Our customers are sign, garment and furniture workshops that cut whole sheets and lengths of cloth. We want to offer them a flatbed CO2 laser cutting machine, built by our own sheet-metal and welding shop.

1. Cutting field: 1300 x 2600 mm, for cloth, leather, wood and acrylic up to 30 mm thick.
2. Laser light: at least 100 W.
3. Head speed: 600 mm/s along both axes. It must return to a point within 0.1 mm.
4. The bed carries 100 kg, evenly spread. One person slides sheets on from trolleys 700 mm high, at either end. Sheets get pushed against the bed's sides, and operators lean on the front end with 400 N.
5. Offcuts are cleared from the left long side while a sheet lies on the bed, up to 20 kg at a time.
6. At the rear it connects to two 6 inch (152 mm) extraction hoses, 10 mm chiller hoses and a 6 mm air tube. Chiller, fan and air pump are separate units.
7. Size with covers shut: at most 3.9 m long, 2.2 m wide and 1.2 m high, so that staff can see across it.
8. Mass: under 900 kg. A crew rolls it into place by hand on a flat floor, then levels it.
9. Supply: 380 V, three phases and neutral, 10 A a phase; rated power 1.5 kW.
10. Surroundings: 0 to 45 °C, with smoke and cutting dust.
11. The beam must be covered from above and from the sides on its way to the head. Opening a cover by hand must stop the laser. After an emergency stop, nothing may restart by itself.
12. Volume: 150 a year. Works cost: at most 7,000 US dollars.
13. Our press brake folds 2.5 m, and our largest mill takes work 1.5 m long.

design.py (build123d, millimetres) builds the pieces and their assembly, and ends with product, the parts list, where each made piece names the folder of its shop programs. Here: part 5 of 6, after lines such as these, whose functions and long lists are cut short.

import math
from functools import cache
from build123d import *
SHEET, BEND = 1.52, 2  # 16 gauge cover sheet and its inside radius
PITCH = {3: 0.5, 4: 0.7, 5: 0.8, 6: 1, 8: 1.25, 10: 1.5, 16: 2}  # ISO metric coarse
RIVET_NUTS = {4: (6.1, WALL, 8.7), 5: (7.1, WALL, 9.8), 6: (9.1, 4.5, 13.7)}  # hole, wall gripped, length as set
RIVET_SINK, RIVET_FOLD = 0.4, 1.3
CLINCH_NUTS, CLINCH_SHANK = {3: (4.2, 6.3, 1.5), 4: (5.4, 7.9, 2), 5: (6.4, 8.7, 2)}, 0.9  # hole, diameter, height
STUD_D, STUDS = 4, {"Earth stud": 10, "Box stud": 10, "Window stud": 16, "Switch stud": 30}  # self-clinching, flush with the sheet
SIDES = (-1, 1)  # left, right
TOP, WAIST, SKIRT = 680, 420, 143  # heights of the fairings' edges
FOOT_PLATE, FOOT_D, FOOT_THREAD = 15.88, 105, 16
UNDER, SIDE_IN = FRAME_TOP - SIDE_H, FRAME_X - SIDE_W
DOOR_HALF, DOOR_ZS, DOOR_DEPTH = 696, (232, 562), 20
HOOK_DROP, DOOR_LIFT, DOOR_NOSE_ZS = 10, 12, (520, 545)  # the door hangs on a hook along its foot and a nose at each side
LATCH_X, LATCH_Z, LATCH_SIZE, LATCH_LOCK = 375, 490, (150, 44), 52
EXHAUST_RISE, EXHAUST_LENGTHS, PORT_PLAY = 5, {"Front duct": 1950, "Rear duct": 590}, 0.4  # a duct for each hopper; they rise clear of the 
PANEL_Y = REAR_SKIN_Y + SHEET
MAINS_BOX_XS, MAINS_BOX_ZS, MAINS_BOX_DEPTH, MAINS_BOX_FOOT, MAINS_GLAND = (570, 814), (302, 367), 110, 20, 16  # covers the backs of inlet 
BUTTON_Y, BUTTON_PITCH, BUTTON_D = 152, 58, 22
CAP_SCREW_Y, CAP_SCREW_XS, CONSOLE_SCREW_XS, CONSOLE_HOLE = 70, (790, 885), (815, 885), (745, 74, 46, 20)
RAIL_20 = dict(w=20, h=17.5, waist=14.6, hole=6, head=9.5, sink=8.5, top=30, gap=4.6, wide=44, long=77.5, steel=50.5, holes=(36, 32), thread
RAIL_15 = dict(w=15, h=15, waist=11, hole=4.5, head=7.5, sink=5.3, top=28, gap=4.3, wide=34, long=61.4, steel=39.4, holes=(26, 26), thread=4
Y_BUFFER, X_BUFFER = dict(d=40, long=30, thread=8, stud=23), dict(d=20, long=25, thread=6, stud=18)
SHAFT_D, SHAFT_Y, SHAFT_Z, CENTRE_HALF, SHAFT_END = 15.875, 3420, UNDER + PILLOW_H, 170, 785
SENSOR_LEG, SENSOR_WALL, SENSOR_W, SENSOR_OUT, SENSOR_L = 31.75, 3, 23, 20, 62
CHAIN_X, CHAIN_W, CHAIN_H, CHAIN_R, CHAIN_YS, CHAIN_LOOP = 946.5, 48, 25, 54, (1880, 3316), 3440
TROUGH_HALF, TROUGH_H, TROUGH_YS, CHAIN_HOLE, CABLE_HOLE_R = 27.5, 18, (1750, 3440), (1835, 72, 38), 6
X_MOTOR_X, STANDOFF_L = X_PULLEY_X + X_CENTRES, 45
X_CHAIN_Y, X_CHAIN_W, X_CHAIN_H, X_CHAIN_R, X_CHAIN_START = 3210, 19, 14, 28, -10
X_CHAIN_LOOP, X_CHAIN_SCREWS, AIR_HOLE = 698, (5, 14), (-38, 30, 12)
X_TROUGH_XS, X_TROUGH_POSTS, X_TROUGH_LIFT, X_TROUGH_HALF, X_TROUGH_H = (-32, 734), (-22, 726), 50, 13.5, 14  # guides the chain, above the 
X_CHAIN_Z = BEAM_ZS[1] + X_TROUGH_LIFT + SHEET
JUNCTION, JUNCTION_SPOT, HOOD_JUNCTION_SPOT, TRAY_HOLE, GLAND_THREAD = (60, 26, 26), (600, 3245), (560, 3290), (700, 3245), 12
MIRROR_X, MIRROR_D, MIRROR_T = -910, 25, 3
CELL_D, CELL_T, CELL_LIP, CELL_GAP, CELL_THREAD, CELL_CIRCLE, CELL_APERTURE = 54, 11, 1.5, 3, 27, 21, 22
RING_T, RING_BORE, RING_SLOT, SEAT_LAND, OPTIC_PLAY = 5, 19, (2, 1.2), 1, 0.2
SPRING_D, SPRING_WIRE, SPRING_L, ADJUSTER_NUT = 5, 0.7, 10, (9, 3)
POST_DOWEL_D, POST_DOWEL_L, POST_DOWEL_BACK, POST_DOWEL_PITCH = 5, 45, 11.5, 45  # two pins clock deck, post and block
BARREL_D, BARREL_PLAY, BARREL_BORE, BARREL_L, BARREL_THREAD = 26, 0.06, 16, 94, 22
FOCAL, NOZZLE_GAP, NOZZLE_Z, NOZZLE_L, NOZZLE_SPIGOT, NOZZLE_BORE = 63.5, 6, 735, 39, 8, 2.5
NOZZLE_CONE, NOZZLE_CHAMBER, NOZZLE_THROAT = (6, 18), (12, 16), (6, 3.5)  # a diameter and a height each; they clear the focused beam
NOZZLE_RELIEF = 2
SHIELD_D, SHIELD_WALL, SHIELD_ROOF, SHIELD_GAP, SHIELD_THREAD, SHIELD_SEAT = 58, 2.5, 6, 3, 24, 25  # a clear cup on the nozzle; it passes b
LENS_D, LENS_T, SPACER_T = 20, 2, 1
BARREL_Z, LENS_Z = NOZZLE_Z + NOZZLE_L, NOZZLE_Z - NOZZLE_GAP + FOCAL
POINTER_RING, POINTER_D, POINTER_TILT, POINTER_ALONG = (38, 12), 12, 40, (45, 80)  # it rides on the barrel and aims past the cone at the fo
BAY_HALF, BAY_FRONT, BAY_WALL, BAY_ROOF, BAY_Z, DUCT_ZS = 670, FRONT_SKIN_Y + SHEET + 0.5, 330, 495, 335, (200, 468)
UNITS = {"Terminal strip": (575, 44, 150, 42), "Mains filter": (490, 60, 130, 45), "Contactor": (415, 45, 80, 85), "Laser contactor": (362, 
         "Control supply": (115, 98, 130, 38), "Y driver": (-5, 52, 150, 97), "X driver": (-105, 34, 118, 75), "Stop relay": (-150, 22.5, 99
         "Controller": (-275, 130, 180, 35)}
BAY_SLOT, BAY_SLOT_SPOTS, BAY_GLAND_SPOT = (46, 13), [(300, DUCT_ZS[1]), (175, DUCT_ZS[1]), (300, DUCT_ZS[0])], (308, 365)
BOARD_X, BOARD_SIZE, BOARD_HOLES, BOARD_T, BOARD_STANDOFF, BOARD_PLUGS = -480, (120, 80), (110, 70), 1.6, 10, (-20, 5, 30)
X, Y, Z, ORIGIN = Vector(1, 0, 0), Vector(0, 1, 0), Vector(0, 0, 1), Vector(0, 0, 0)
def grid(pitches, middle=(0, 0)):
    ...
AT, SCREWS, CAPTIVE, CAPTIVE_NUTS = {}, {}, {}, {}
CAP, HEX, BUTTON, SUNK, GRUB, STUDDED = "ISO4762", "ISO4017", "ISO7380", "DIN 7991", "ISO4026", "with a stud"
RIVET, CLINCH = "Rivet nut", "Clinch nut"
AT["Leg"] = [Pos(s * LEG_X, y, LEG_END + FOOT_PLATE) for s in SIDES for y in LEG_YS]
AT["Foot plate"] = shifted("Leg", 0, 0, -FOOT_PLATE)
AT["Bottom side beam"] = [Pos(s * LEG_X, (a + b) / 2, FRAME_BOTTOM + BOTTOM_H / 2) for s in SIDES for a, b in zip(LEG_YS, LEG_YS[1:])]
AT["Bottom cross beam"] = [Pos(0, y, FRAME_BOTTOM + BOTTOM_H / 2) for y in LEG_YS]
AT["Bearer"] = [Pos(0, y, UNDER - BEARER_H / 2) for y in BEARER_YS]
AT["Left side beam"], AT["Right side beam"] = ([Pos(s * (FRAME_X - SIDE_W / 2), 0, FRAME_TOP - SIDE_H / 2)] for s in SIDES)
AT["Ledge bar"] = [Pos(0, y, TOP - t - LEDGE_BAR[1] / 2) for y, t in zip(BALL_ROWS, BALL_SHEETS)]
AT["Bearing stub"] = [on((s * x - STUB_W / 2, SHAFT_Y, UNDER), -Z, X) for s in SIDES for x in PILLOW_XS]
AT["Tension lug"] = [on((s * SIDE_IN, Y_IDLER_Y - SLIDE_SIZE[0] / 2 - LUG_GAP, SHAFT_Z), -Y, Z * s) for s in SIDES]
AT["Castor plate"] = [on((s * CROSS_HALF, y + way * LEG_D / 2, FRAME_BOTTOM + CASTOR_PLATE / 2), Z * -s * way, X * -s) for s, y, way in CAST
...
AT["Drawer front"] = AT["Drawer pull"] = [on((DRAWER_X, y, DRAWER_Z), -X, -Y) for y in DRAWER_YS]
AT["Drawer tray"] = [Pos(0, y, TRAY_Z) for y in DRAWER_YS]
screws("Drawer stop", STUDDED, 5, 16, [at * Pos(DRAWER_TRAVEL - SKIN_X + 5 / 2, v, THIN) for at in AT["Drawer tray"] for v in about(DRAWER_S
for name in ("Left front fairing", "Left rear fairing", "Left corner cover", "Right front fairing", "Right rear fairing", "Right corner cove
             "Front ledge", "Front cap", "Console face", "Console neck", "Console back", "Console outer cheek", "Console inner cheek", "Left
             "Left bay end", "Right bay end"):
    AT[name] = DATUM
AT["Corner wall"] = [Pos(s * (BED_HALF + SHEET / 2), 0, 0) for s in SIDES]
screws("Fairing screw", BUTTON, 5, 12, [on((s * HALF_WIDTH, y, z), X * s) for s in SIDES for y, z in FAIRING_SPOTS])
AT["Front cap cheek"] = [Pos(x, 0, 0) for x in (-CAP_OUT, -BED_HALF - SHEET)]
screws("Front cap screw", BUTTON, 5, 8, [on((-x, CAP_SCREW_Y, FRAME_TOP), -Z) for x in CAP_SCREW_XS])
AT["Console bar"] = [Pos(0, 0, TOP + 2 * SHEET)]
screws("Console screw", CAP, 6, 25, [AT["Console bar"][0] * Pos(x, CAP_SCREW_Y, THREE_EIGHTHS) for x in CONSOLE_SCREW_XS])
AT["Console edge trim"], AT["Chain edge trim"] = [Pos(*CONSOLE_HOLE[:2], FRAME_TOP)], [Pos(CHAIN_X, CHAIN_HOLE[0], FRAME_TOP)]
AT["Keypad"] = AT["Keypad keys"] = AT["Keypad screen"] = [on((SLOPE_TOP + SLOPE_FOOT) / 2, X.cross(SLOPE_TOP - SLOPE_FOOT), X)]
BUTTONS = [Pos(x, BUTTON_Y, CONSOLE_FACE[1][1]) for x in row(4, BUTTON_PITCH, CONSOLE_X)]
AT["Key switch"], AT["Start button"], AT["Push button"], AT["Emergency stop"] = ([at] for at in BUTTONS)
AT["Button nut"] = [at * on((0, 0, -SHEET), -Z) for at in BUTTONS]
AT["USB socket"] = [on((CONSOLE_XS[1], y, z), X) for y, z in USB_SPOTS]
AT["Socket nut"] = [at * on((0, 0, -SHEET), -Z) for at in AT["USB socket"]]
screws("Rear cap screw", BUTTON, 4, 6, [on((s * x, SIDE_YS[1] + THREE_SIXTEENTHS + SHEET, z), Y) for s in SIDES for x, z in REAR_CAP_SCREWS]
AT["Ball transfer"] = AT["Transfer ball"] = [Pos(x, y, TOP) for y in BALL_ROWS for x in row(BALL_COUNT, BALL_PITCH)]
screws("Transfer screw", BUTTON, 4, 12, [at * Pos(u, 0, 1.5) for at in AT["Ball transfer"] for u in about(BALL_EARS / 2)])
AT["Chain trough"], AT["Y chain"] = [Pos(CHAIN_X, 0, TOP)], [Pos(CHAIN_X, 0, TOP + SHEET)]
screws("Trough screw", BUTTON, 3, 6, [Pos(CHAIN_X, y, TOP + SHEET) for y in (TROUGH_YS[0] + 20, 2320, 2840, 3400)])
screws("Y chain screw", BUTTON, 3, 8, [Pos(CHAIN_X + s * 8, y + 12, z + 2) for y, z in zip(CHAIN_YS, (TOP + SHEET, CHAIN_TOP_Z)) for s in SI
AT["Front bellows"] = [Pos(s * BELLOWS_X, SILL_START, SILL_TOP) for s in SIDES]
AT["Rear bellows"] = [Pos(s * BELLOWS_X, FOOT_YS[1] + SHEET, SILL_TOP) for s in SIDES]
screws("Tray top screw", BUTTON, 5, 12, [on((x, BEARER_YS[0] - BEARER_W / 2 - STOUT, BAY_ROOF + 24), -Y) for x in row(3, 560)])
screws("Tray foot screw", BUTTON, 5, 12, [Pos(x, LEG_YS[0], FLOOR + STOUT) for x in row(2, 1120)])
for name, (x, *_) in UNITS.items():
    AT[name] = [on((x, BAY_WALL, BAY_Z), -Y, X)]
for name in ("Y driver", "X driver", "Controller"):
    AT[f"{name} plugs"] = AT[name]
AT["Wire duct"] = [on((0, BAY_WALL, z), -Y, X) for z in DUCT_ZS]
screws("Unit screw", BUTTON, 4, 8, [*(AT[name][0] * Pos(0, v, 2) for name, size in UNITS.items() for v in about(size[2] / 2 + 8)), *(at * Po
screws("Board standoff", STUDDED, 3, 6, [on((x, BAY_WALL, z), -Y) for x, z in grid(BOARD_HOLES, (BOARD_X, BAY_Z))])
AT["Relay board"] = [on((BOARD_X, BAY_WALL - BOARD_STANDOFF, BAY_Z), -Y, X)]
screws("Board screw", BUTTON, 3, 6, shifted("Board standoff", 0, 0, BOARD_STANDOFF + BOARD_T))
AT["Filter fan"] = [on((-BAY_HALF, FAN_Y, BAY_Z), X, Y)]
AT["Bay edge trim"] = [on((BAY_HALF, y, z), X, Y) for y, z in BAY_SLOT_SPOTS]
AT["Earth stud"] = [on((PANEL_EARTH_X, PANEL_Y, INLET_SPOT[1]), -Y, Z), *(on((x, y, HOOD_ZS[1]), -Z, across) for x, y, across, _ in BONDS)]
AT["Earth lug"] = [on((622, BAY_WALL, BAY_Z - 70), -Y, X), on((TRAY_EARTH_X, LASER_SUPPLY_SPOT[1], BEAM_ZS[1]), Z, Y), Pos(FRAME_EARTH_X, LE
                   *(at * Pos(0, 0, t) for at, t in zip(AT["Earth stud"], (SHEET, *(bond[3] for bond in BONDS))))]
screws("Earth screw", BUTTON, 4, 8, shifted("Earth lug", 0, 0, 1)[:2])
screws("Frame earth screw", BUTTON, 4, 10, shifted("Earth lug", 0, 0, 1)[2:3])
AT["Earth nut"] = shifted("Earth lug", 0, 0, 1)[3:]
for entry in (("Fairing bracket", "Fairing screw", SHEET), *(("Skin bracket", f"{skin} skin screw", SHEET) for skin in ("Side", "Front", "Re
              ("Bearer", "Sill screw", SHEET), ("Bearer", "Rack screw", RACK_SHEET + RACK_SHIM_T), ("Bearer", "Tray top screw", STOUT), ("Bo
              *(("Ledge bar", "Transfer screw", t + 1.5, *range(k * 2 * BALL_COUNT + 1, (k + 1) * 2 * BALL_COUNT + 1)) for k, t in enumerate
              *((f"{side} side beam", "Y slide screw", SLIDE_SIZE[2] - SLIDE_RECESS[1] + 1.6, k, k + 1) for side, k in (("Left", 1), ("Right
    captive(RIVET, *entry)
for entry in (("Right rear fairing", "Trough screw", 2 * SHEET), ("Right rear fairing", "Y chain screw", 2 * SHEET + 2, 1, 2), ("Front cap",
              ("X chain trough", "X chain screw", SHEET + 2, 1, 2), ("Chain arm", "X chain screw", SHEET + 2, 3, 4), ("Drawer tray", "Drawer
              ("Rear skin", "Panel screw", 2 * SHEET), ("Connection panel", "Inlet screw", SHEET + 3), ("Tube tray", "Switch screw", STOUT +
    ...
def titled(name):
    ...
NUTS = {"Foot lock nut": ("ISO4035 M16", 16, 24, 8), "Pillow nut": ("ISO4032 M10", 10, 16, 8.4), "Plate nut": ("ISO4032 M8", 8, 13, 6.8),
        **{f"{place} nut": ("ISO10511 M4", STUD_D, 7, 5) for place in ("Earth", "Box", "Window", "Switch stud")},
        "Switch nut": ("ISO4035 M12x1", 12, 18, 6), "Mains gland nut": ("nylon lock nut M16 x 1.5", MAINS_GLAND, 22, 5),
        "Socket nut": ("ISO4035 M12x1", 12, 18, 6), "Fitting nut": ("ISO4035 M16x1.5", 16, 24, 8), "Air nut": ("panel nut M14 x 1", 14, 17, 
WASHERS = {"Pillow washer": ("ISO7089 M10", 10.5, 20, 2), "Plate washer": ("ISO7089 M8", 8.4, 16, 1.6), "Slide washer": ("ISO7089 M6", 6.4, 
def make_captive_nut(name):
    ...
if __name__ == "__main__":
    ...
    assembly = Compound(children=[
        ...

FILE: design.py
        *[at * make_captive_nut("Rivet nut M5") for at in AT["Rivet nut M5"]],  # Rivet nut M5
        *[at * make_captive_nut("Rivet nut M4") for at in AT["Rivet nut M4"]],  # Rivet nut M4
        *[at * make_captive_nut("Rivet nut M6") for at in AT["Rivet nut M6"]],  # Rivet nut M6
        *[at * make_captive_nut("Clinch nut M3") for at in AT["Clinch nut M3"]],  # Clinch nut M3
        *[at * make_captive_nut("Clinch nut M5") for at in AT["Clinch nut M5"]],  # Clinch nut M5
        *[at * make_captive_nut("Clinch nut M4") for at in AT["Clinch nut M4"]],  # Clinch nut M4
    ])

    BOXES = dict(zip((f"{titled(name)}-{k + 1}" for name in AT for k in range(len(AT[name]))), (child.bounding_box(optimal=False) for child in assembly.children)))

    def copies(name, *picks):
        return [f"{titled(name)}-{k}" for k in picks or range(1, len(AT[name]) + 1)]

    def every(*names):
        return [copy for name in names for copy in copies(name)]

    def touch(a, b):
        return all(p < s + 0.25 and r < q + 0.25 for p, q, r, s in zip(BOXES[a].min, BOXES[a].max, BOXES[b].min, BOXES[b].max))

    def joined(how, name, *others):
        """Joins each copy of a piece to the copies of the others that it touches."""
        return [[a, b, how] for a in copies(name) for b in every(*others) if touch(a, b)]

    def nuts_in(*holders):
        """The captive nuts of those copies."""
        return [f"{nut}-{k}" for holder in holders for nut, k in CAPTIVE[holder.rpartition("-")[0]] if touch(holder, f"{nut}-{k}")]

    def put(names, way=None, travel=300):
        return {"put": every(names) if isinstance(names, str) else names, **({"from": list(way), "travel": travel} if way else {})}

    def fit(name, *picks, travel=None, back=False):
        """Puts copies in along their own z, in one step for each direction."""
        ways = {}
        for copy in copies(name, *picks):
            way = AT[name][int(copy.rpartition("-")[2]) - 1].z_axis.direction * (-1 if back else 1)
            ways.setdefault(tuple(round(c, 6) + 0 for c in way), []).append(copy)
        return [put(names, way, travel or (SCREWS[name][2] + 4 if name in SCREWS else 40)) for way, names in ways.items()]

    def set_nuts(*holders):
        picks = {nut: [int(copy.rpartition("-")[2]) for copy in nuts_in(*holders) if copy.startswith(nut)] for nut in CAPTIVE_NUTS}
        return [step for nut in picks if picks[nut] for step in fit(nut, *picks[nut], travel=15)]

    def rail_screws(name, hidden, blocks, way):
        """The screws under a rail's blocks go in last, with the blocks pushed aside."""
        free = [k for k in range(1, len(AT[name]) + 1) if k not in hidden]
        return [*fit(name, *free), {**fit(name, *hidden)[0], "aside": {block: list(way * 400) for block in copies(blocks)}}]

    def group(name, way, travel, *steps):
        return [{"group": name, "steps": listed(steps)}, put([f"@{name}"], way, travel)]

    def listed(steps):
        return [step for entry in steps for step in (entry if isinstance(entry, list) else [entry])]

    def wound(*names):
        return {"put": every(*names), "in_place": "wound"}

    def made(material, finish, *names):
        return {name: {"folder": name.lower().replace(" ", "_"), "material": material, "finish": finish} for name in names}

    def bought(what, material, finish, grams, **more):
        return {"bought": what, "material": material, "finish": finish, "grams": grams, **more}

    def thread(male, d, start, end, pitch=None):
        return {"male": male, "d": d, "pitch": pitch or PITCH[d], "from": list(start), "to": list(end)}

    def block_threads(size):
        return [thread(False, size["thread"], (u, v, size["top"]), (u, v, size["top"] - size["deep"])) for u, v in grid(size["holes"])]

    def in_panel(what, finish, grams, d, pitch, behind):
        return bought(what, "brass", finish, grams, threads=[thread(True, d, (0, 0, 0), (0, 0, -behind), pitch)])

    def pulley(what, grams, *threads):
        return bought(f"timing pulley {what}", "aluminium 6061", "aluminium", grams, **({"threads": list(threads)} if threads else {}))

    def spin(name, on_body, copy, k=0):
        at = AT[copy][k]
        return {"name": name, "type": "hinge", "on": on_body, "moves": name, "at": list(at.position), "axis": [round(c, 6) + 0 for c in at.z_axis.direction]}

    def rings(*picks):
        return [copy for k in picks for copy in copies("Bearing outer ring", 2 * k - 1, 2 * k)]

    def idler_steps(k, wheel):
        """Slide, axle and a pulley with its two bearings."""
        way, pair = AT["Axle"][k - 1].z_axis.direction, lambda n: [f"Bearing outer ring-{n}", f"Bearing inner ring-{n}"]
        return listed([fit("Idler slide", k), fit("Slide washer", 2 * k - 1, 2 * k), fit(f"{'YYXX'[k - 1]} slide screw", *((1, 2) if k % 2 else (3, 4)), travel=35), fit("Axle", k, travel=15),
                       group(f"idler {k}", way, 40, put([wheel]), put(pair(2 * k - 1), -way, 10), fit("Bearing spacer", k), put(pair(2 * k), way, 10)), fit("Axle washer", k, travel=5), fit("Axle screw", k)])

    def mirror_steps(k):
        three, way = (3 * k - 2, 3 * k - 1, 3 * k), AT["Mirror"][k - 1].z_axis.direction
        adjusters = [step for n in three for step in group(f"adjuster {n}", way, 20, put(copies("Mirror adjuster", n)), fit("Adjuster nut", n, travel=18, back=True))]
        return listed([group(f"cell {k}", way, 30, put(copies("Mirror cell", k)), fit("Mirror", k), fit("Mirror ring", k), adjusters), fit("Mirror spring", *three, travel=10), fit("Spring screw", *three)])

    def fairing_steps(side, k):
        return [put(f"{side} front fairing"), put(f"{side} rear fairing", Y), put(f"{side} corner cover", X * (3 - 2 * k)), put(copies("Corner wall", k), X * (3 - 2 * k))]

    def bond(*studs):
        """Earth studs, each with its tag and nut."""
        return listed([fit("Earth stud", *studs, travel=12, back=True), fit("Earth lug", *(k + 3 for k in studs), travel=12), fit("Earth nut", *studs, travel=12)])

    def bonded(*studs):
        return [*copies("Earth stud", *studs), *copies("Earth lug", *(k + 3 for k in studs)), *copies("Earth nut", *studs)]

    def hood_steps(name, k, *more):
        """A hood with its hinges, which are screwed to the spine after."""
        three, outward = (3 * k - 2, 3 * k - 1, 3 * k), Y * SIDES[k - 1]
        return group(name.lower(), outward, 300, put(name), bond(k + 4), *more, put(copies("Hood magnet", 2 * k - 1, 2 * k), -outward, 20), put(copies("Hinge plate", *(n + 6 for n in three)), -Z, 20),
                     put([copy for part in ("fixed leaf", "moving leaf", "pin") for copy in copies(f"Hinge {part}", *three)], Z, 30), fit("Hood hinge screw", *range(6 * k - 5, 6 * k + 1)))

    def end_cover(side, k, *cheeks):
        inward, pair = X * (3 - 2 * k), (2 * k - 1, 2 * k)
        return group(f"{side.lower()} end cover", -inward, 260, put(f"{side} end wall"), set_nuts(f"{side} end wall-1"), fit("Switch stud", *pair, back=True),
                     group(f"{side.lower()} end roof", Z, 250, put(f"{side} end roof"), bond(k + 6)), put([f"Lip cheek-{k}", *cheeks], inward), fit("Hood switch", k), fit("Switch stud nut", *pair, travel=12))

    WHITE, BLUE, BLACK, GREY, LIGHT = "#f1f1f1 paint", "#1f33a0 paint", "#202020 paint", "#6c6c6c paint", "#d2d2d2 paint"
    DARK, ANODISED = "#383838 paint", "#202020 anodised aluminium"
    RAIL_Y, RAIL_X_NAME = "profile rail 20 with two standard blocks, 2850 long, 17.8 kN", "profile rail 15 with one standard block, 1480 long, 11.4 kN"
    MOTOR_Y, MOTOR_X = "NEMA stepper motor 34, 86 x 80, keyed shaft 14, 4.5 N m, 48 V 5 A", "NEMA stepper motor 23, 56 x 76, D shaft 8, 1.9 N m, 48 V 2.8 A"
    CASTOR, FOOT, TRANSFER = "heavy swivel castor with brake, 84 x 45 nylon, plate 100 x 85, 120 high, 500 kg", "levelling foot M16 x 72, base 105, 800 kg", "ball transfer 5/8 inch with a two-hole flange, 15 kg"
    PILLOW, HINGE, TUBE = "pillow block UCP202-10, shaft 5/8 inch, 30.2 high, bolts 95 apart", "torque hinge 60 x 60, left, 3 N m, for M6", "sealed CO2 laser tube 130 W, 80 x 1650, water cooled"
    KEYPAD, DSP = "laser controller keypad with 3.5 inch screen, 5 V from the controller", "32-bit DSP laser controller 24 V 10 W, step and direction outputs, USB and Ethernet"
    DRIVER_Y, DRIVER_X = "microstepping driver 24 to 80 V, 7.2 A", "microstepping driver 20 to 50 V, 5.6 A"

    pieces = {
        **made("mild steel S235", BLACK, "Leg", "Foot plate", "Bottom side beam", "Bottom cross beam", "Bearer", "Left side beam", "Right side beam", "Ledge bar", "Bearing stub", "Tension lug",
               "Castor plate", "Fairing bracket", "Skin bracket", "Drawer runner", "Front duct", "Rear duct", "Rear bracket", "Blade rack", "Y stop", "X stop", "Sensor bracket", "Chain bracket",
               "Console lug", "Cable hanger", "Hinge plate", "Rail pad", "Sill post"),
        **made("steel DC01", BLACK, "Drawer tunnel", "Hopper side", *SLOPES, "Bellows bracket", "Front cap", "Front cap cheek", "Left rear cap", "Right rear cap", "Chain trough", "Tube tray", "Chain arm", "Drive guard",
               "Bellows plate", "X chain trough", "Window strip"),
        **made("steel DC01", DARK, "Outer sill", "Inner sill"),
        **made("steel DC01", BLUE, "Left skin", "Right skin", "Rear skin", "Front skin", "Connection panel", "Drawer front", "Drawer tray"),
        **made("mild steel S235", BLUE, "Exhaust port", "Front ledge"),
        **made("mild steel S235", WHITE, "Console bar"),
        **made("steel DC01", WHITE, "Left front fairing", "Right front fairing", "Left rear fairing", "Right rear fairing", "Left corner cover", "Right corner cover", "Corner wall", "Rear cover", "Rear ledge",
               "Rear cover floor", "Console face", "Console neck", "Console back", "Console inner cheek", "Console outer cheek", "Left end wall", "Right end wall", "Left end roof", "Right end roof",
               "Lip cheek", "Rear lip cheek", "Mirror hatch", "Spine"),
        **made("steel DC01", LIGHT, "Door", "Electrics tray", "Left bay end", "Right bay end", "Mains box", "Mains box lid"),
        **made("steel DC01", GREY, "Front hood", "Rear hood"),
        **made("acrylic", "#141416 plastic", "Window"),
        **made("acrylic", "clear", "Nozzle guard"),
        **made("aluminium 5052-H32", "aluminium", "Rating plate"),
        **made("aluminium 6063-T6", ANODISED, "Blade"),
        **made("aluminium 6061-T6", ANODISED, "Gantry beam", "Left gantry foot", "Right gantry foot", "Belt hanger", "Left deck", "Right deck", "Y motor plate", "X motor plate", "Idler slide", "Carriage",
               "Mirror block", "Mirror post", "Mirror cell", "Barrel sleeve", "Lens barrel", "Nozzle", "Cover post", "Hood rest"),
        **made("brass C360", "brass", "Mirror ring", "Lens ring"),
        **made("steel C45", "blackened steel", "Centre shaft", "Half shaft", "Axle", "Bearing spacer"),
        **made("stainless steel 304", "stainless steel", "Mirror spring"),
        **made("FR4", "green plastic", "Relay board"),
        **{titled(name): {"bought": f"{standard} M{d}x{length}"} for name, (standard, d, length) in SCREWS.items() if standard not in (STUDDED, SUNK)},
        **{titled(name): bought(f"countersunk socket screw {standard} M{d} x {length}", "steel", "blackened steel", 3.9, threads=[thread(True, d, (0, 0, -d / 2), (0, 0, -length))])
           for name, (standard, d, length) in SCREWS.items() if standard == SUNK},
        **{name: {"bought": size[0]} for name, size in {**NUTS, **WASHERS}.items()},
        "Button nut": bought(NUTS["Button nut"][0], "brass", "nickel", 6, threads=[thread(False, BUTTON_D, (0, 0, 0), (0, 0, 4), 1)]),
        "Air nut": bought(NUTS["Air nut"][0], "brass", "nickel", 3, threads=[thread(False, 14, (0, 0, 0), (0, 0, 4), 1)]),
        **{f"{CLINCH} M{d}": {"bought": f"CLINCH M{d}"} for d in CLINCH_NUTS},
        **{f"{RIVET} M{d}": bought(f"blind rivet nut M{d}, small countersunk head, sheet {sheet}, steel", "steel", "zinc steel", grams, set=True, threads=[thread(False, d, (0, 0, -wall - RIVET_FOLD), (0, 0, -length))])
           for (d, (_, wall, length)), sheet, grams in zip(RIVET_NUTS.items(), ("0.5-3", "0.5-3", "3-5.5"), (1.1, 1.6, 3.9))},
        **{name: {"bought": f"STUD M{STUD_D}x{long}"} for name, long in STUDS.items()},
        "Pad shim": bought("laminated shim ring 6.6 x 30 x 3, peels in layers of 0.05", "stainless steel 304", "stainless steel", 16),
        "Rack shim": bought("laminated shim ring 5.5 x 40 x 3, peels in layers of 0.05", "stainless steel 304", "stainless steel", 29),
        "Mains gland": bought("nylon cable gland M16 x 1.5 for leads of 4.5 to 10", "PA6", "grey plastic", 7, threads=[thread(True, MAINS_GLAND, (0, 0, 0), (0, 0, -8), 1.5)]),
        "Mains gland nut": bought(NUTS["Mains gland nut"][0], "PA6", "grey plastic", 1.3, threads=[thread(False, MAINS_GLAND, (0, 0, 0), (0, 0, 5), 1.5)]),
        "Cable gland": bought("nylon cable gland M12 x 1.5 for leads of 3.5 to 7", "PA6", "grey plastic", 4, threads=[thread(True, GLAND_THREAD, (0, 0, 0), (0, 0, -7), 1.5)]),
        "Gland nut": bought(NUTS["Gland nut"][0], "PA6", "grey plastic", 1, threads=[thread(False, GLAND_THREAD, (0, 0, 0), (0, 0, 5), 1.5)]),
        **{f"{place} edge trim": bought(f"rubber edge trim for 3 to 5 mm, cut to {long} long", "rubber", "black rubber", grams, flexible=True) for place, long, grams in (("Console", 115, 1), ("Chain", 210, 2))},
        "Bay edge trim": bought("rubber edge trim for 1 to 2 mm, cut to 105 long", "rubber", "black rubber", 1, flexible=True),
        "Beam dowel": {"bought": "ISO2338 6x16"},
        "Mirror dowel": {"bought": f"ISO2338 {POST_DOWEL_D}x{POST_DOWEL_L}"},
        "Bearing inner ring": {"bought": "BEARING 6900"},
        "Bearing outer ring": {"bought": "BEARING 6900"},
        "Shaft key": bought("square key ANSI B17.1, 3/16 x 3/16 x 3/4 inch, round ends", "steel C45", "steel", 3.2),
        "Motor key": bought("parallel key DIN 6885 A 5 x 5 x 20", "steel C45", "steel", 4),
        **{name: bought(f"hexagon standoff M5 x {long}, male and female", "steel", "zinc steel", grams, threads=[thread(True, 5, (0, 0, 0), (0, 0, -8)), thread(False, 5, (0, 0, long), (0, 0, long - 12))])
           for name, long, grams in (("Motor standoff", STANDOFF_L, 19), ("Chain standoff", X_TROUGH_LIFT, 21))},
        "Board standoff": bought("hexagon standoff M3 x 10, male and female", "brass", "brass", 2, threads=[thread(True, 3, (0, 0, 0), (0, 0, -6)), thread(False, 3, (0, 0, BOARD_STANDOFF), (0, 0, BOARD_STANDOFF - 6))]),
        **{f"{axis} buffer": bought("rubber buffer {d} x {long} with a stud M{thread} x {stud}".format(**size), "rubber", "black rubber", grams, threads=[thread(True, size["thread"], (0, 0, 0), (0, 0, -size["stud"]))])
           for axis, size, grams in (("X", X_BUFFER, 16), ("Y", Y_BUFFER, 68))},
        "Foot base": bought(FOOT, "steel", BLACK, 450),
        "Foot stud": bought(FOOT, "steel", "blackened steel", 190, threads=[thread(True, FOOT_THREAD, (0, 0, 48), (0, 0, 120))]),
        "Castor": bought(CASTOR, "steel", BLACK, 1000),
        "Castor wheel": bought(CASTOR, "PA6", "black plastic", 270),
        "Ball transfer": bought(TRANSFER, "steel", "zinc steel", 26),
        "Transfer ball": bought(TRANSFER, "bearing steel", "chrome", 16),
        "Y rail": bought(RAIL_Y, "bearing steel", "ground steel", 6300),
        "Y block": bought(RAIL_Y, "bearing steel", "ground steel", 300, threads=block_threads(RAIL_20)),
        "X rail": bought(RAIL_X_NAME, "bearing steel", "ground steel", 2150),
        "X block": bought(RAIL_X_NAME, "bearing steel", "ground steel", 180, threads=block_threads(RAIL_15)),
        "Pillow block": bought(PILLOW, "cast iron", "green paint", 590),
        "Pillow block ring": bought(PILLOW, "bearing steel", "bright steel", 95, threads=[thread(False, 6, (0, SHAFT_D / 2, 14.5), (0, 14.1, 14.5))]),
        "Coupling": bought("clamp coupling 40 x 60 with its two clamp screws, bores 5/8 inch, 30 N m", "aluminium 6061", "aluminium", 170),
        "Y drive pulley": pulley("HTD 5M, 24 teeth, 25 mm belt, bore 5/8 inch, keyway 3/16 inch", 75, thread(False, 5, (0, -SHAFT_D / 2, -19.5), (0, -15, -19.5))),
        "Y large pulley": pulley("HTD 5M, 60 teeth, 15 mm belt, bore 5/8 inch, keyway 3/16 inch", 380, thread(False, 5, (0, -SHAFT_D / 2, -14.5), (0, -18, -14.5))),
        "Y motor pulley": pulley("HTD 5M, 20 teeth, 15 mm belt, bore 14, keyway", 40, thread(False, 5, (0, 7, -14.5), (0, 13, -14.5))),
        "X motor pulley": pulley("HTD 3M, 20 teeth, 9 mm belt, bore 8", 11, thread(False, 3, (4, 0, -10), (8, 0, -10))),
        "Y idler": pulley("HTD 5M, 24 teeth, 25 mm belt, bored for two 6900 bearings", 60),
        "X idler": pulley("HTD 3M, 36 teeth, 15 mm belt, bored for two 6900 bearings", 42),
        "X double pulley": pulley("HTD 3M, 36 and 60 teeth, bored for two 6900 bearings", 110),
        "Y belt": bought("timing belt HTD 5M, 25 wide, steel cords, open, 6000 long", "rubber", "black rubber", 600, flexible=True),
        "X belt": bought("timing belt HTD 3M, 15 wide, steel cords, open, 3248 long", "rubber", "black rubber", 130, flexible=True),
        "Y reduction belt": bought("timing belt HTD 5M, 15 wide, endless, 450 long, 90 teeth", "rubber", "black rubber", 23, flexible=True),
        "X reduction belt": bought("timing belt HTD 3M, 9 wide, endless, 300 long, 100 teeth", "rubber", "black rubber", 7, flexible=True),
        "Y belt clamp": bought("toothed clamp plate for 5M belts, 25 wide", "aluminium 6061", "aluminium", 45),
        "X belt clamp": bought("toothed clamp plate for 3M belts, 15 wide", "aluminium 6061", "aluminium", 25),
        "Y motor": bought(MOTOR_Y, "steel", "black paint", 2170),
        "Y motor shaft": bought(MOTOR_Y, "steel", "ground steel", 130),
        "X motor": bought(MOTOR_X, "steel", "black paint", 1015),
        "X motor shaft": bought(MOTOR_X, "steel", "ground steel", 35),
        "Home switch": bought("inductive proximity home switch M12 x 1, 24 V NPN, 4 mm", "brass", "nickel", 45, threads=[thread(True, 12, (0, 0, 0), (0, 0, -SENSOR_L), 1)]),
        "Front bellows": bought("pleated way cover 172 x 87, 111 folds 18 deep, PVC stiffeners with guide tongues, 260 to 3050 long", "fabric", "#262626 cloth", 1300),
        "Rear bellows": bought("pleated way cover 172 x 87, 76 folds 25 deep, PVC stiffeners with guide tongues, 150 to 2850 long", "fabric", "#262626 cloth", 1150),
        "Y chain": bought("cable chain 21 x 43, radius 54, 1850 long", "nylon", "black plastic", 1100),
        "X chain": bought("cable chain 10 x 14, radius 28, 830 long", "nylon", "black plastic", 120),
        "Laser tube": bought(TUBE, "glass", "clear", 3300),
        "Tube electrodes": bought(TUBE, "aluminium 6061", "aluminium", 260),
        "Anode sleeve": bought(TUBE, "silicone", "white plastic", 60),
        "Tube bracket": bought("laser tube bracket 80 with a height dial", "PA6-GF30", "black plastic", 110),
        "Tube strap": bought("rubber strap clip for a laser tube bracket", "rubber", "black rubber", 8, flexible=True),
        "Laser supply": bought("CO2 laser power supply 230 V 1050 W in, 30 kV 32 mA out, with fan", "aluminium", "black paint", 2900),
        "Junction block": bought("junction block, 12 ways with plugs, 24 V 5 A", "PA6-GF30 V0", "grey plastic", 45),
        "Mirror": bought("gold-coated silicon mirror 25 x 3", "silicon", "gold", 4),
        "Lens": bought("zinc selenide lens 20 x 2, focal length 63.5", "zinc selenide", "#e8a820 plastic", 3),
        "Lens spacer": bought("PTFE washer 16 x 20 x 1", "PTFE", "white plastic", 0.3),
        "Mirror adjuster": bought("fine adjustment screw M4 x 0.5 x 20, knurled", "brass", "brass", 6, threads=[thread(True, 4, (0, 0, 0), (0, 0, 20), 0.5)]),
        "Thumb screw": bought("knurled thumb screw M4 x 12", "brass", "brass", 14, threads=[thread(True, 4, (0, 0, 0), (0, 0, 12))]),
        "Adjuster nut": bought("knurled lock nut M4 x 0.5", "brass", "brass", 1.3, threads=[thread(False, 4, (0, 0, 0), (0, 0, ADJUSTER_NUT[1]), 0.5)]),
        "Drawer stop": bought("knurled thumb screw M5 x 16, with collar, head 20 x 11.5", "steel", "zinc steel", 17, threads=[thread(True, 5, (0, 0, 0), (0, 0, -16))]),
        "Air elbow": bought("push-in elbow M5 for 6 mm tube", "brass", "black plastic", 8, threads=[thread(True, 5, (0, 0, 0), (0, 0, -4))]),
        "Red pointer": bought("red pointer diode 5 V 5 mW in a tilting clamp holder for a 26 mm barrel", "aluminium 6061", ANODISED, 35,
                              threads=[thread(False, 4, *((-POINTER_RING[0] / 2 - 4, y, POINTER_RING[1] / 2) for y in (0.75, 6)))]),
        "Hinge fixed leaf": bought(HINGE, "zinc die-cast", "black paint", 101.4),
        "Hinge moving leaf": bought(HINGE, "zinc die-cast", "black paint", 83),
        "Hinge pin": bought(HINGE, "stainless steel 303", "stainless steel", 23.4),
        "Window tape": bought("double-sided foam tape 25 x 1.2", "foam", "black rubber", 35),
        "Hood switch": bought("coded magnetic safety switch 36 x 26 x 13 with spacer, two channels, 24 V, on at 5, off by 15", "PBT-GF30", "#e8c020 plastic", 30),
        "Hood magnet": bought("coded magnet 36 x 26 x 13 for a safety switch", "PBT-GF30", "#e8c020 plastic", 20),
        "Drawer pull": bought("snap-in recessed pull 120 x 47", "ABS", "#d0d0d0 plastic", 28),
        "Door latch": bought("snap-in flush lever latch 150 x 44 with lock", "zinc", "#f0f0f0 paint", 210, threads=[thread(False, 5, (LATCH_LOCK, 0, -DOOR_DEPTH - SHEET), (LATCH_LOCK, 0, 10 - DOOR_DEPTH - SHEET))]),
        "Latch cam": bought("flat cam 54 for a lever latch", "steel", "zinc steel", 20),
        "Keypad": bought(KEYPAD, "ABS", "#77787a plastic", 320),
        "Keypad screen": bought(KEYPAD, "glass", "#8f939b plastic", 20),
        "Keypad keys": bought(KEYPAD, "silicone", "#58c070 plastic", 6),
        "Emergency stop": in_panel("emergency stop button 22 mm, twist release, two break contacts, 24 V 5 A", "#d81e1e plastic", 60, BUTTON_D, 1, 30),
        "Start button": in_panel("momentary push button 22 mm, 24 V 5 A", "#d81e1e plastic", 35, BUTTON_D, 1, 30),
        "Push button": in_panel("latching push button 22 mm, two make contacts, 24 V 5 A", "#d81e1e plastic", 35, BUTTON_D, 1, 30),
        "Key switch": in_panel("key switch 22 mm, two contacts, 24 V 5 A", "chrome", 60, BUTTON_D, 1, 30),
        "USB socket": in_panel("USB panel socket M12", "black plastic", 10, 12, 1, 20),
        "Hose bulkhead": in_panel("bulkhead hose fitting M16 x 1.5", "nickel", 40, 16, 1.5, 22),
        "Air bulkhead": in_panel("push-in bulkhead union M14 x 1 for 6 mm tube", "nickel", 35, 14, 1, 22),
        "Signal socket": in_panel("circular panel socket M16 x 1.5, four pins", "nickel", 14, 16, 1.5, 16),
        "Mains inlet": bought("panel inlet, three phases, neutral and earth, 400 V 16 A", "zinc", "nickel", 60),
        "Main breaker": bought("panel circuit breaker, three poles, 400 V 10 A", "PA6-GF30 V0", "#c8c8c8 plastic", 260),
        "Terminal strip": bought("terminal strip, 12 ways, 400 V 20 A", "PA6-GF30 V0", "grey plastic", 160),
        "Mains filter": bought("mains noise filter 250 V 10 A", "steel", "nickel", 380),
        **{name: bought("contactor 400 V 12 A with a mirror contact, coil 24 V with diode", "PA6-GF30 V0", "#d8d8d8 plastic", 420) for name in ("Contactor", "Laser contactor")},
        **{name: bought("two-channel safety relay 24 V 2 W, three contacts of 6 A, monitored or automatic start", "PA6-GF30 V0", "#e8c020 plastic", 190) for name in ("Stop relay", "Hood relay")},
        "Filter fan": bought("snap-in filter fan 24 V 6 W, 65 m3/h, with finger guard, cut-out 125 x 125", "ABS V0", "#d0d0d0 plastic", 400),
        "Motor supply": bought("enclosed power supply 230 V in, 48 V 7.3 A 350 W", "aluminium", "aluminium", 760),
        "Control supply": bought("enclosed power supply 230 V in, 24 V 4.5 A 100 W", "aluminium", "aluminium", 340),
        "Y driver": bought(DRIVER_Y, "aluminium", "black paint", 540),
        "Y driver plugs": bought(DRIVER_Y, "brass", "green plastic", 25),
        "X driver": bought(DRIVER_X, "aluminium", "black paint", 270),
        "X driver plugs": bought(DRIVER_X, "brass", "green plastic", 20),
        "Controller": bought(DSP, "steel", "#e6e2d4 paint", 560),
        "Controller plugs": bought(DSP, "brass", "green plastic", 60),
        "Wire duct": bought("slotted wire duct 30 x 45, 1200 long", "PVC", "grey plastic", 300),
        "Earth lug": bought("double earth tag M4", "copper", "tin", 1),
    }
    for finish, *names in (("blackened steel", "Foot lock nut"), ("zinc steel", "Transfer screw", "Fairing screw", "End cover screw", "Lip screw", "Hatch screw", "Spine screw")):
        for name in names:
            pieces[titled(name)]["finish"] = finish
    for name, *threads in (("Mirror cell", thread(False, CELL_THREAD, (0, 0, CELL_LIP + MIRROR_T), (0, 0, CELL_T), 1)), ("Mirror ring", thread(True, CELL_THREAD, (0, 0, 0), (0, 0, RING_T), 1)),
                           ("Lens barrel", thread(False, BARREL_THREAD, (0, 0, 0), (0, 0, LENS_Z - BARREL_Z - SPACER_T), 1)), ("Lens ring", thread(True, BARREL_THREAD, (0, 0, 0), (0, 0, RING_T), 1)),
                           ("Nozzle", thread(True, BARREL_THREAD, (0, 0, NOZZLE_L + NOZZLE_RELIEF), (0, 0, NOZZLE_L + NOZZLE_SPIGOT), 1),
                            thread(True, SHIELD_THREAD, (0, 0, SHIELD_SEAT - NOZZLE_RELIEF), (0, 0, NOZZLE_CONE[1]), 1)),
                           ("Nozzle guard", thread(False, SHIELD_THREAD, (0, 0, SHIELD_SEAT), (0, 0, SHIELD_SEAT - SHIELD_ROOF), 1))):
        pieces[name]["threads"] = threads

    bodies = {
        "frame": [],
        "gantry": [*every("Y block", "Left gantry foot", "Right gantry foot", "Y block screw", "Belt hanger", "Hanger screw", "Y belt clamp", "Y clamp screw", "Gantry beam", "Beam dowel", "Beam screw",
                          "X rail", "X rail screw", "X stop", "X buffer", "X stop screw", "Left deck", "Right deck", "Deck screw", "Tube tray", "Tube tray screw", "Tray end screw", "Motor standoff",
                          "X motor plate", "X motor", "Motor plate screw", "X motor screw", "X reduction belt", "X belt", "Tube bracket", "Tube strap", "Tube bracket screw", "Laser tube", "Tube electrodes", "Anode sleeve",
                          "Laser supply", "Laser supply screw", "Junction block", "Junction screw", "Chain bracket", "Chain bracket screw", "Mirror post", "Post screw", "Left end wall", "Right end wall", "Left end roof", "Right end roof",
                          "Lip cheek", "Rear lip cheek", "Cover post", "Cover post screw", "Hood rest", "Rest screw", "End cover screw", "Lip screw", "Mirror hatch", "Hatch screw", "Spine", "Spine screw",
                          "Hinge fixed leaf", "Hinge pin", "Spine hinge screw", "Hood switch", "Switch stud", "Switch stud nut", "Switch screw", "Mirror dowel", "Chain standoff", "X chain trough", "X trough screw",
                          "Bellows plate", "Front plate screw", "Rear plate screw",
                          "Front bellows", "Rear bellows", "Y chain", "X slide screw", "Cable gland", "Gland nut"),
                   *(copy for name in ("Idler slide", "Axle", "Bearing spacer", "Axle washer", "Axle screw", "Y chain screw", "Sensor bracket screw", "Switch nut") for copy in copies(name, 3, 4)),
                   *(copy for name in ("Slide washer", "Bearing inner ring") for copy in copies(name, 5, 6, 7, 8)),
                   *(copy for name in ("Mirror block", "Mirror", "Mirror cell", "Mirror ring") for copy in copies(name, 1, 2)),
                   *(copy for name in ("Mirror adjuster", "Adjuster nut", "Mirror spring", "Spring screw") for copy in copies(name, *range(1, 7))),
                   *nuts_in(*every("Left end wall", "Right end wall", "X chain trough", "Tube tray")), *copies("Hinge plate", *range(1, 7)), *copies("X chain screw", 1, 2), *bonded(2, 3, 4, 7, 8),
                   "Sensor bracket-2", "Home switch-2", "Earth lug-2", "Earth screw-2"],
        "head": [*every("X block", "Carriage", "X block screw", "X belt clamp", "X clamp screw", "Chain arm", "Chain arm screw", "Barrel sleeve", "Sleeve screw", "Thumb screw", "X chain"),
                 "Mirror block-3", "Mirror-3", "Mirror cell-3", "Mirror ring-3", *(copy for name in ("Mirror adjuster", "Adjuster nut", "Mirror spring", "Spring screw") for copy in copies(name, 7, 8, 9)), *copies("X chain screw", 3, 4), *nuts_in("Chain arm-1")],
        "barrel": every("Lens barrel", "Lens", "Lens spacer", "Lens ring", "Nozzle", "Nozzle guard", "Air elbow", "Red pointer", "Pointer screw"),
        "cross shaft": every("Centre shaft", "Half shaft", "Coupling", "Y drive pulley", "Y large pulley", "Shaft key", "Pulley set screw", "Pillow block ring", "Ring set screw"),
        "Y rotor": every("Y motor shaft", "Y motor pulley", "Motor key", "Y motor set screw"),
        "left idler": ["Y idler-1", *rings(1)],
        "right idler": ["Y idler-2", *rings(2)],
        "X idler": ["X idler-1", *rings(3)],
        "X pulley": ["X double pulley-1", *rings(4)],
        "X rotor": every("X motor shaft", "X motor pulley", "X motor set screw"),
        "front hood": [*every("Front hood", "Window tape", "Window", "Window strip", "Window stud", "Window nut"), *copies("Hood magnet", 1, 2), *bonded(5),
                       *copies("Hinge moving leaf", 1, 2, 3), *copies("Hinge plate", 7, 8, 9), *copies("Hood hinge screw", *range(1, 7))],
        "rear hood": ["Rear hood-1", *copies("Hood magnet", 3, 4), *bonded(6), *copies("Hinge moving leaf", 4, 5, 6), *copies("Hinge plate", 10, 11, 12), *copies("Hood hinge screw", *range(7, 13))],
        "front drawer": ["Drawer front-1", "Drawer tray-1", "Drawer pull-1", *copies("Drawer stop", 1, 2), *nuts_in("Drawer tray-1")],
        "rear drawer": ["Drawer front-2", "Drawer tray-2", "Drawer pull-2", *copies("Drawer stop", 3, 4), *nuts_in("Drawer tray-2")],
    }

    SIDE_BEAMS = ("Left side beam", "Right side beam")
    joins = [
        # MIG welds in the frame, stitched on sheet
        *joined("weld", "Leg", "Foot plate", "Bottom side beam", "Bottom cross beam", *SIDE_BEAMS), *joined("weld", "Bearer", *SIDE_BEAMS, "Bearing stub", *SLOPES, "Cable hanger", "Sill post"),
        *(join for name in ("Ledge bar", "Tension lug", "Outer sill", "Bellows bracket", "Rear bracket", "Console lug") for join in joined("weld", name, *SIDE_BEAMS)),
        *joined("weld", "Castor plate", "Bottom side beam", "Bottom cross beam"), *joined("weld", "Drive guard", "Bearing stub", "Bearer"),
        *(join for name in ("Fairing bracket", "Skin bracket") for join in joined("weld", name, "Leg", "Bottom side beam", "Bottom cross beam", *SIDE_BEAMS)),
        *joined("weld", "Drawer tunnel", "Bottom side beam", "Drawer runner", "Hopper side", *SLOPES), *(join for name in ("Hopper side", *EXHAUST_LENGTHS) for join in joined("weld", name, *SLOPES)),
        # TIG welds in the covers, ground flush
        *(join for side in ("Left", "Right") for join in (*joined("weld", f"{side} front fairing", f"{side} rear fairing", f"{side} corner cover"), *joined("weld", f"{side} corner cover", "Corner wall"),
                                                          *joined("weld", f"{side} end wall", f"{side} end roof", "Lip cheek", "Rear lip cheek"))),
        *joined("weld", "Rear cover", "Rear ledge", "Rear cover floor"), *joined("weld", "Front cap", "Front cap cheek"), *joined("weld", "Exhaust port", "Rear skin"), *joined("weld", "Drawer front", "Drawer tray"),
        *(join for name in ("Console face", "Console neck") for join in joined("weld", name, "Console inner cheek", "Console outer cheek")),
        *joined("weld", "Console bar", "Console back"), *joined("weld", "Electrics tray", "Left bay end", "Right bay end"), *joined("weld", "Mains box", "Mains box lid"),
        *([nut, holder, "crimp" if nut.startswith(RIVET) else "press"] for holder in every(*CAPTIVE) for nut in nuts_in(holder)),
        *joined("press", "Earth stud", "Connection panel", "Spine", "Front hood", "Rear hood", "Left end roof", "Right end roof"), *joined("press", "Box stud", "Connection panel"),
        *joined("press", "Window stud", "Front hood"), *joined("press", "Switch stud", "Left end wall", "Right end wall"),
        *joined("press", "Beam dowel", "Left gantry foot", "Right gantry foot"), *joined("press", "Mirror dowel", "Mirror post"),  # m6 pins in reamed H7 holes, drawn at their nominal size
        *joined("press", "Bearing outer ring", "Y idler", "X idler", "X double pulley"),
        *joined("clamp", "Coupling", "Centre shaft", "Half shaft"), *joined("clamp", "Red pointer", "Lens barrel"),
        *joined("clamp", "Tube strap", "Laser tube"),  # stretched over the tube and hooked on the bracket's pegs
        *joined("snap", "Drawer pull", "Drawer front"), *joined("snap", "Door latch", "Door"), *joined("snap", "Keypad", "Console face"), *joined("snap", "Filter fan", "Left bay end"),
        *joined("rests", "Blade", "Blade rack"),
        # Self-adhesive foam tape
        *joined("glue", "Window tape", "Window", "Front hood"), *joined("glue", "Rating plate", "Connection panel"),
        *joined("glue", "Hood magnet", "Window", "Rear hood"),  # bonded, so that no screw shows; a magnet that falls off stops the laser
        # The bellows hang on hook-and-loop tape and pull off by hand; only the tape is glued
        *joined("glue", "Front bellows", "Bellows bracket", "Bellows plate"), *joined("glue", "Rear bellows", "Rear bracket", "Bellows plate"),
    ]

    order = listed([
        group("frame", Z, 100,
              put("Foot plate"), put("Leg", Z), put("Bottom side beam", Z, 500), put("Bottom cross beam", Z, 500), put("Castor plate", -Z, 100),
              put("Drawer tunnel", Z, 500), put("Drawer runner", Z, 500), put(every(*SLOPES), Z, 400), put("Hopper side", Z, 400),
              [put(name, AT[name][0].y_axis.direction, long) for name, long in EXHAUST_LENGTHS.items()],
              put("Bearer", Z), put("Sill post", Z), put("Left side beam", Z), put("Right side beam", Z), put("Ledge bar", Z),
              put("Bearing stub", Y), put("Drive guard", Z), put("Console lug", -Y), put("Cable hanger", Y, 30), fit("Tension lug", travel=30), put("Rear bracket", Y), put("Bellows bracket", Z), put(copies("Outer sill", 1, 3), Z), put(copies("Outer sill", 2, 4), Z),
              put(copies("Fairing bracket", *range(1, 10)), -X), put(copies("Fairing bracket", *range(10, 19)), X),
              put(copies("Skin bracket", *range(1, 8)), -X), put(copies("Skin bracket", *range(8, 15)), X), put(copies("Skin bracket", *range(15, 19)), -Y), put(copies("Skin bracket", *range(19, 26)), Y)),
        [step for d in RIVET_NUTS for step in fit(f"{RIVET} M{d}", travel=15)],
        [step for k in range(1, 7) for step in group(f"foot {k}", -Z, 60, put([f"Foot stud-{k}", f"Foot base-{k}"]), put(copies("Foot lock nut", k), Z, 70))],
        put(every("Castor", "Castor wheel"), -Z, 50), [{"put": copies("Castor bolt", *range(k, 25, 4), *range(k + 1, 25, 4)), "path": [[0, 0, -13], [300 * way, 0, 0]]} for k, way in zip((1, 3), SIDES)],  # in from the side, above the brake pedal
        # Y axis
        # The right pads are levelled and lined up first, and the left ones are set parallel to them
        fit("Pad shim"), put(copies("Rail pad", 1, 3), Z), put(copies("Rail pad", 2, 4), Z), fit("Pad screw"),
        put(every("Y rail", "Y block"), Z), rail_screws("Y rail screw", (45, 46, 47, 48, 93, 94, 95, 96), "Y block", -Y), fit("Y stop"), fit("Y stop screw"), fit("Y buffer", travel=24),
        group("cross shaft", Y, 200, put("Centre shaft"), [put([f"Pillow block-{n}", f"Pillow block ring-{n}"], way, 140) for n, way in ((1, -X), (3, X))],
              put(copies("Shaft key", 3), Z, 20), put("Y large pulley", -X, 80), fit("Pulley set screw", 3),
              [step for k, way in enumerate((-X, X), 1) for step in listed([
                  put(copies("Coupling", k), way, 60), put(copies("Half shaft", k), way, 60), put([f"Pillow block-{2 * k}", f"Pillow block ring-{2 * k}"], way, 100),
                  put(copies("Shaft key", k), Z, 20), put(copies("Y drive pulley", k), way, 60), fit("Pulley set screw", k)])],
              fit("Ring set screw")),
        fit("Pillow washer"), fit("Pillow bolt"), fit("Pillow nut"),
        group("Y motor", -Z, 300, put("Y motor plate"), put(every("Y motor", "Y motor shaft"), X, 60), fit("Y motor screw"), put("Motor key", Z, 20), fit("Y motor pulley"), fit("Y motor set screw")),
        [{"put": copies(name, 1, 2), "path": [[70, 0, 0], [0, 300, 0]]} for name in ("Plate washer", "Plate bolt")], fit("Plate washer", 3, 4, travel=10), fit("Plate nut", travel=12),
        wound("Y reduction belt"),  # endless: it goes on, and is changed, through the gap in the left coupling; the rear buffers square the gantry again
        idler_steps(1, "Y idler-1"), idler_steps(2, "Y idler-2"), fit("Jack screw"),
        put(copies("Sensor bracket", 1), -X, 30), fit("Sensor bracket screw", 1, 2, travel=60), fit("Home switch", 1, travel=70), fit("Switch nut", 1, travel=50), fit("Switch nut", 2, travel=19),
        # Bed
        put(copies("Inner sill", 1, 3), Z), put(copies("Inner sill", 2, 4), Z), fit("Sill screw"),
        fit("Rack shim"), put(copies("Blade rack", 1, 2, 3, 4), Z), {"put": ["Blade rack-5"], "path": [[0, -20, 0], [0, 0, 300]]}, fit("Rack screw"),
        put("Left skin", -X), put("Right skin", X), fit("Side skin screw"),
        [step for k in (1, 2) for step in group(f"drawer {k}", -X, 1800, put(copies("Drawer tray", k)), set_nuts(f"Drawer tray-{k}"), put(copies("Drawer front", k), -X), fit("Drawer pull", k))],
        fit("Drawer stop", travel=600), put("Blade", Z),  # to take a tray out, a hand reaches the stops through the opening, with the drawer well out
        # Gantry; the belt clamps are listed before their belts, and are tightened only once the belts' ends lie in them
        [step for k, side in enumerate(("Left", "Right"), 1) for step in group(f"{side.lower()} foot", Z, 200, put(f"{side} gantry foot"), put(copies("Beam dowel", k), Z, 20), put(copies("Belt hanger", k), -Z, 30),
                                                                                  fit("Hanger screw", 2 * k - 1, 2 * k), fit("Y belt clamp", k), fit("Y clamp screw", *range(4 * k - 3, 4 * k + 1)),
                                                                                  put(copies("Bellows plate", 2 * k - 1), -Y, 20), fit("Front plate screw", 2 * k - 1, 2 * k),
                                                                                  put(copies("Bellows plate", 2 * k), Y, 20), fit("Rear plate screw", 2 * k - 1, 2 * k))],
        fit("Y block screw", travel=80), wound("Y belt"), group("beam", Z, 300, put("Gantry beam"), put("Cover post", Z, 30), fit("Cover post screw", travel=80)), fit("Beam screw", travel=90),
        put(every("X rail", "X block"), Z), rail_screws("X rail screw", (24,), "X block", -X), fit("X stop"), fit("X stop screw"), fit("X buffer", travel=19),
        put(copies("Sensor bracket", 2), -Y, 30), fit("Sensor bracket screw", 3, 4), fit("Home switch", 2, travel=70), fit("Switch nut", 3, travel=50), fit("Switch nut", 4, travel=30),
        idler_steps(3, "X idler-1"), idler_steps(4, "X double pulley-1"),
        group("head", Z, 250, put("Carriage"), fit("X belt clamp"), fit("X clamp screw"), put(copies("Mirror block", 3), Z, 50), put("Barrel sleeve", -Z, 50), fit("Sleeve screw"), mirror_steps(3),
              group("barrel", -Z, 80, put("Lens barrel"), fit("Lens", back=True), fit("Lens spacer", back=True), fit("Lens ring", back=True),
                    fit("Red pointer", back=True), fit("Pointer screw"), fit("Nozzle", back=True), fit("Air elbow"), fit("Nozzle guard", back=True)), fit("Thumb screw")),
        fit("X block screw"), group("chain arm", Z, 300, put("Chain arm"), set_nuts("Chain arm-1")), fit("Chain arm screw"), wound("X belt"),
        fit("Chain standoff"), group("X trough", Y, 100, put("X chain trough"), set_nuts("X chain trough-1")), fit("X trough screw"), wound("X chain"), fit("X chain screw"),
        put("Chain bracket", Y, 60), fit("Chain bracket screw"), group("tube tray", Y, 300, put("Tube tray"), set_nuts("Tube tray-1"), fit("Cable gland"), fit("Gland nut")), fit("Tube tray screw"),
        put(every("Left deck", "Right deck"), Z), fit("Deck screw"), fit("Tray end screw"), fit("Motor standoff"),
        group("X motor", Z, 100, put("X motor plate"), put(every("X motor", "X motor shaft"), Z, 60), fit("X motor screw"), fit("X motor pulley"), fit("X motor set screw")), fit("Motor plate screw"), wound("X reduction belt"),
        put(every("Laser supply", "Junction block"), Z), fit("Laser supply screw"), fit("Junction screw"), fit("Earth lug", 2), fit("Earth screw", 2), fit("Hood switch", 3, 4), fit("Switch screw"),
        put("Tube bracket", Z), fit("Tube bracket screw"), put(every("Laser tube", "Tube electrodes", "Anode sleeve"), Z), wound("Tube strap"),
        [step for k in (1, 2) for step in group(f"mirror post {k}", Z, 300, put(copies("Mirror post", k)), fit("Mirror dowel", 2 * k - 1, 2 * k, travel=45))],
        put(copies("Mirror block", 1, 2), Z), fit("Post screw"), mirror_steps(1), mirror_steps(2),
        # Electrics
        group("electrics", -Y, 300, put("Electrics tray"), set_nuts("Electrics tray-1"), put("Left bay end", -X, 30), put("Right bay end", X, 30),
              fit("Filter fan", travel=45), fit("Bay edge trim", travel=20), fit("Mains gland", 2), fit("Mains gland nut", 2, travel=12),
              put("Wire duct", -Y), put(every(*UNITS, "Y driver plugs", "X driver plugs", "Controller plugs"), -Y), fit("Unit screw"),
              fit("Board standoff"), fit("Relay board"), fit("Board screw"), fit("Earth lug", 1), fit("Earth screw", 1)),
        fit("Tray top screw"), fit("Tray foot screw"), fit("Earth lug", 3), fit("Frame earth screw"),
        # Covers
        group("rear skin", Y, 300, put("Rear skin"), set_nuts("Rear skin-1"), put("Exhaust port", Y, 100),
              group("connection panel", Y, 160, put("Connection panel"), set_nuts("Connection panel-1"), fit("Box stud", back=True), bond(1),
                    put(every("Hose bulkhead", "Air bulkhead", "Signal socket", "Mains inlet", "Main breaker", "Rating plate"), Y, 80), fit("Fitting nut"), fit("Air nut"), fit("Inlet screw"),
                    group("mains box", -Y, 80, put("Mains box"), put(copies("Mains box lid", 1), -Z, 20), put(copies("Mains box lid", 2), Z, 20), fit("Mains gland", 1), fit("Mains gland nut", 1, travel=130)),
                    fit("Box nut", travel=12)), fit("Panel screw")),
        fit("Rear skin screw"),
        group("front skin", -Y, 300, put("Front skin"), {"put": ["Door-1"], "path": [[0, 0, DOOR_LIFT], [0, -60, 0]]}, fit("Door latch"), fit("Latch cam"), fit("Cam screw")),
        fit("Front skin screw"),
        group("left fairing", -X, 400, fairing_steps("Left", 1),
              group("front cap", Z, 50, put("Front cap"), put(copies("Front cap cheek", 1), -X), put(copies("Front cap cheek", 2), X), set_nuts("Front cap-1")), fit("Front cap screw")),
        group("right fairing", X, 400, fairing_steps("Right", 2), set_nuts("Right rear fairing-1")), fit("Fairing screw"),
        group("console", Z, 50, put("Console face"), put("Console outer cheek", X), put("Console neck", -X), put("Console inner cheek", -X),
              put(every("Key switch", "Start button", "Push button", "Emergency stop"), Z, 60), fit("Button nut", travel=42), fit("USB socket"), fit("Socket nut", travel=25),
              group("console back", Y, 150, put("Console back"), put("Console bar", Z, 50))),
        fit("Console screw"), fit("Console edge trim", travel=20), fit("Keypad", travel=40)[0] | {"put": every("Keypad", "Keypad keys", "Keypad screen")},  # screws and trim go in through the keypad's opening
        group("rear cover", Y, 300, put("Rear cover"), put("Rear ledge", Z), put("Rear cover floor", -Z)), {"put": ["Front ledge-1"], "path": [[0, 0, 25], [0, -400, 0]]},
        put(every("Ball transfer", "Transfer ball"), Z, 30), fit("Transfer screw"),
        put("Chain trough", X, 100), fit("Trough screw"), fit("Chain edge trim", travel=20), wound("Y chain"), fit("Y chain screw", travel=150),
        wound("Front bellows", "Rear bellows"), put(every("Left rear cap", "Right rear cap"), Y), fit("Rear cap screw"),
        put("Hood rest", Z), fit("Rest screw"), end_cover("Left", 1, "Rear lip cheek-1"), end_cover("Right", 2), fit("End cover screw"), fit("Lip screw"),
        put(copies("Mirror hatch", 1), -X - Y, 50), put(copies("Mirror hatch", 2), X - Y, 50), fit("Hatch screw"),
        group("spine", Z, 300, put("Spine"), bond(2, 3, 4)), fit("Spine screw"), put(copies("Hinge plate", *range(1, 7)), -Z, 20),  # a hand holds each plate until its screws bite
        hood_steps("Front hood", 1, fit("Window stud", back=True), put("Window tape", Y, 120), put("Window", Y, 120), fit("Window strip"), fit("Window nut", travel=12)), fit("Spine hinge screw", *range(1, 7)),
        hood_steps("Rear hood", 2), fit("Spine hinge screw", *range(7, 13)),
    ])

    def cable(d, finish, *way):
        """A cable along corners, each on the body last named; a fourth number is that corner's radius."""
        corners, body = [], "frame"
        for item in way:
            if isinstance(item, str):
                body = item
            else:
                corners.append((body, Vector(*item[:3]), item[3] if len(item) > 3 else 3.6 * d))
        ways = [(b[1] - a[1]).normalized() for a, b in zip(corners, corners[1:])]
        through = [(corners[0][0], corners[0][1], ways[0])]
        for (body, at, radius), before, after in zip(corners[1:], ways, ways[1:]):
            half = math.radians(before.get_angle(after)) / 2
            leg, crown = radius * math.tan(half), at + (after - before) * (radius * math.tan(half / 2) / 2 / math.cos(half))
            for spot, heading in ((at - before * leg, before), (crown, (before + after).normalized()), (at + after * leg, after)):
                through += [(body, spot, heading)] * ((spot - through[-1][1]).length > 1)
        through.append((corners[-1][0], corners[-1][1], ways[-1]))
        return {"d": d, "finish": finish, "through": [[body, [round(c, 2) for c in at], [round(c, 4) for c in way]] for body, at, way in through]}

    def terminal(name, x, side=1, lane=0):
        """From the upper or lower wire duct, through one of its slots, to a unit's terminals or plug."""
        _, _, high, deep = UNITS.get(name, (0, 0, BOARD_SIZE[1], 0))
        plugged = f"{name} plugs" in AT
        y = BAY_WALL - (deep + 6 if plugged else 22 if deep else BOARD_STANDOFF + BOARD_T + 5) + lane
        return [(x, y, DUCT_ZS[side > 0] + side * 4), (x, y, BAY_Z + side * high * (0.45 if plugged else 0.5))]

    def link(d, finish, side, start, end):
        return cable(d, finish, *terminal(*start, side)[::-1], *terminal(*end, side))

    def into_bay(lane, y, *unit, side=1):
        """Along the frame's right side in a lane under the bearers, and into the end of a wire duct."""
        return [(lane, y, DUCT_ZS[side > 0]), *terminal(*unit[:2], side, *unit[2:])]

    def y_chain(u, w):
        """Up through the fairing, round the Y chain and up through the deck, u to the right of the chain's middle and w toward the inside of its bend."""
        x, r, low = CHAIN_X + u, CHAIN_R - w, TOP + SHEET + CHAIN_H / 2 + w
        drop, rise = (CHAIN_HOLE[0] + 7, RISE_Y + 14) if w < 0 else (CHAIN_HOLE[0] - 12, RISE_Y)
        return [(x, drop, UNDER - 55), (x, drop, low), "gantry", (x, CHAIN_LOOP + r, low, r), (x, CHAIN_LOOP + r, low + 2 * r, r), (x, rise, low + 2 * r)]

    def x_chain(v):
        y, low, r = X_CHAIN_Y + v, X_CHAIN_Z + X_CHAIN_H / 2 + 0.5, X_CHAIN_R
        return [(X_CHAIN_START - 45 - v * 2, y + 58 - 3 * v, low), (X_CHAIN_START - 45 - v * 2, y, low), "head", (X_CHAIN_LOOP + r, y, low, r), (X_CHAIN_LOOP + r, y, low + 2 * r, r)]

    def from_panel(lane, spot, behind):
        x, z = spot
        return [(x, PANEL_Y - behind, z), (x, PANEL_Y - 250, z), (lane, PANEL_Y - 480, LANE_Z - 45)]

    def gantry_lead(d, finish, lane, y, unit, u, z, *rest, w=5):
        way = y_chain(u, w)
        return cable(d, finish, *into_bay(lane, y, *unit)[::-1], (lane, way[0][1], LANE_Z), *way, (*way[-1][:2], z), *rest)

    def hose(d, finish, lane, spot, u, w, z, *rest):
        way = y_chain(u, w)
        return cable(d, finish, *from_panel(lane, spot, 22), (lane, way[0][1], LANE_Z - 45), *way, (*way[-1][:2], z), *rest)

    def console_lead(d, k, start, *unit):
        x, y, entry = CONSOLE_HOLE[0] + 6.5 * k, CONSOLE_HOLE[1], BAY_SLOT_SPOTS[1][0] + 6 * k
        return cable(d, GREY_PVC, *start, (x, y, 766), (x, y, UNDER + 40), (x, entry, UNDER + 40), (x, entry, LANE_Z), (BAY_HALF - 35, entry, LANE_Z), *into_bay(BAY_HALF - 35, 292, *unit))

    def under_button(k, deep=40):
        x, y, z = BUTTONS[k].position
        return [(x, y, z - deep), (x, y, z - 75)]

    def earth_tag(k, out=12, high=2):
        """A point in line with the tags of an earth lug."""
        return tuple((AT["Earth lug"][k - 1] * Pos(0, out, high)).position)

    def strap(start, end, deep):
        """An earth strap that hangs in a loop between two tags, each given by its body, its lug and its side."""
        (first, a, u), (second, b, v) = start, end
        return cable(3, EARTH_PVC, first, earth_tag(a, 10 * u, 1), earth_tag(a, 10 * u, deep), second, earth_tag(b, 10 * v, deep), earth_tag(b, 10 * v, 1))
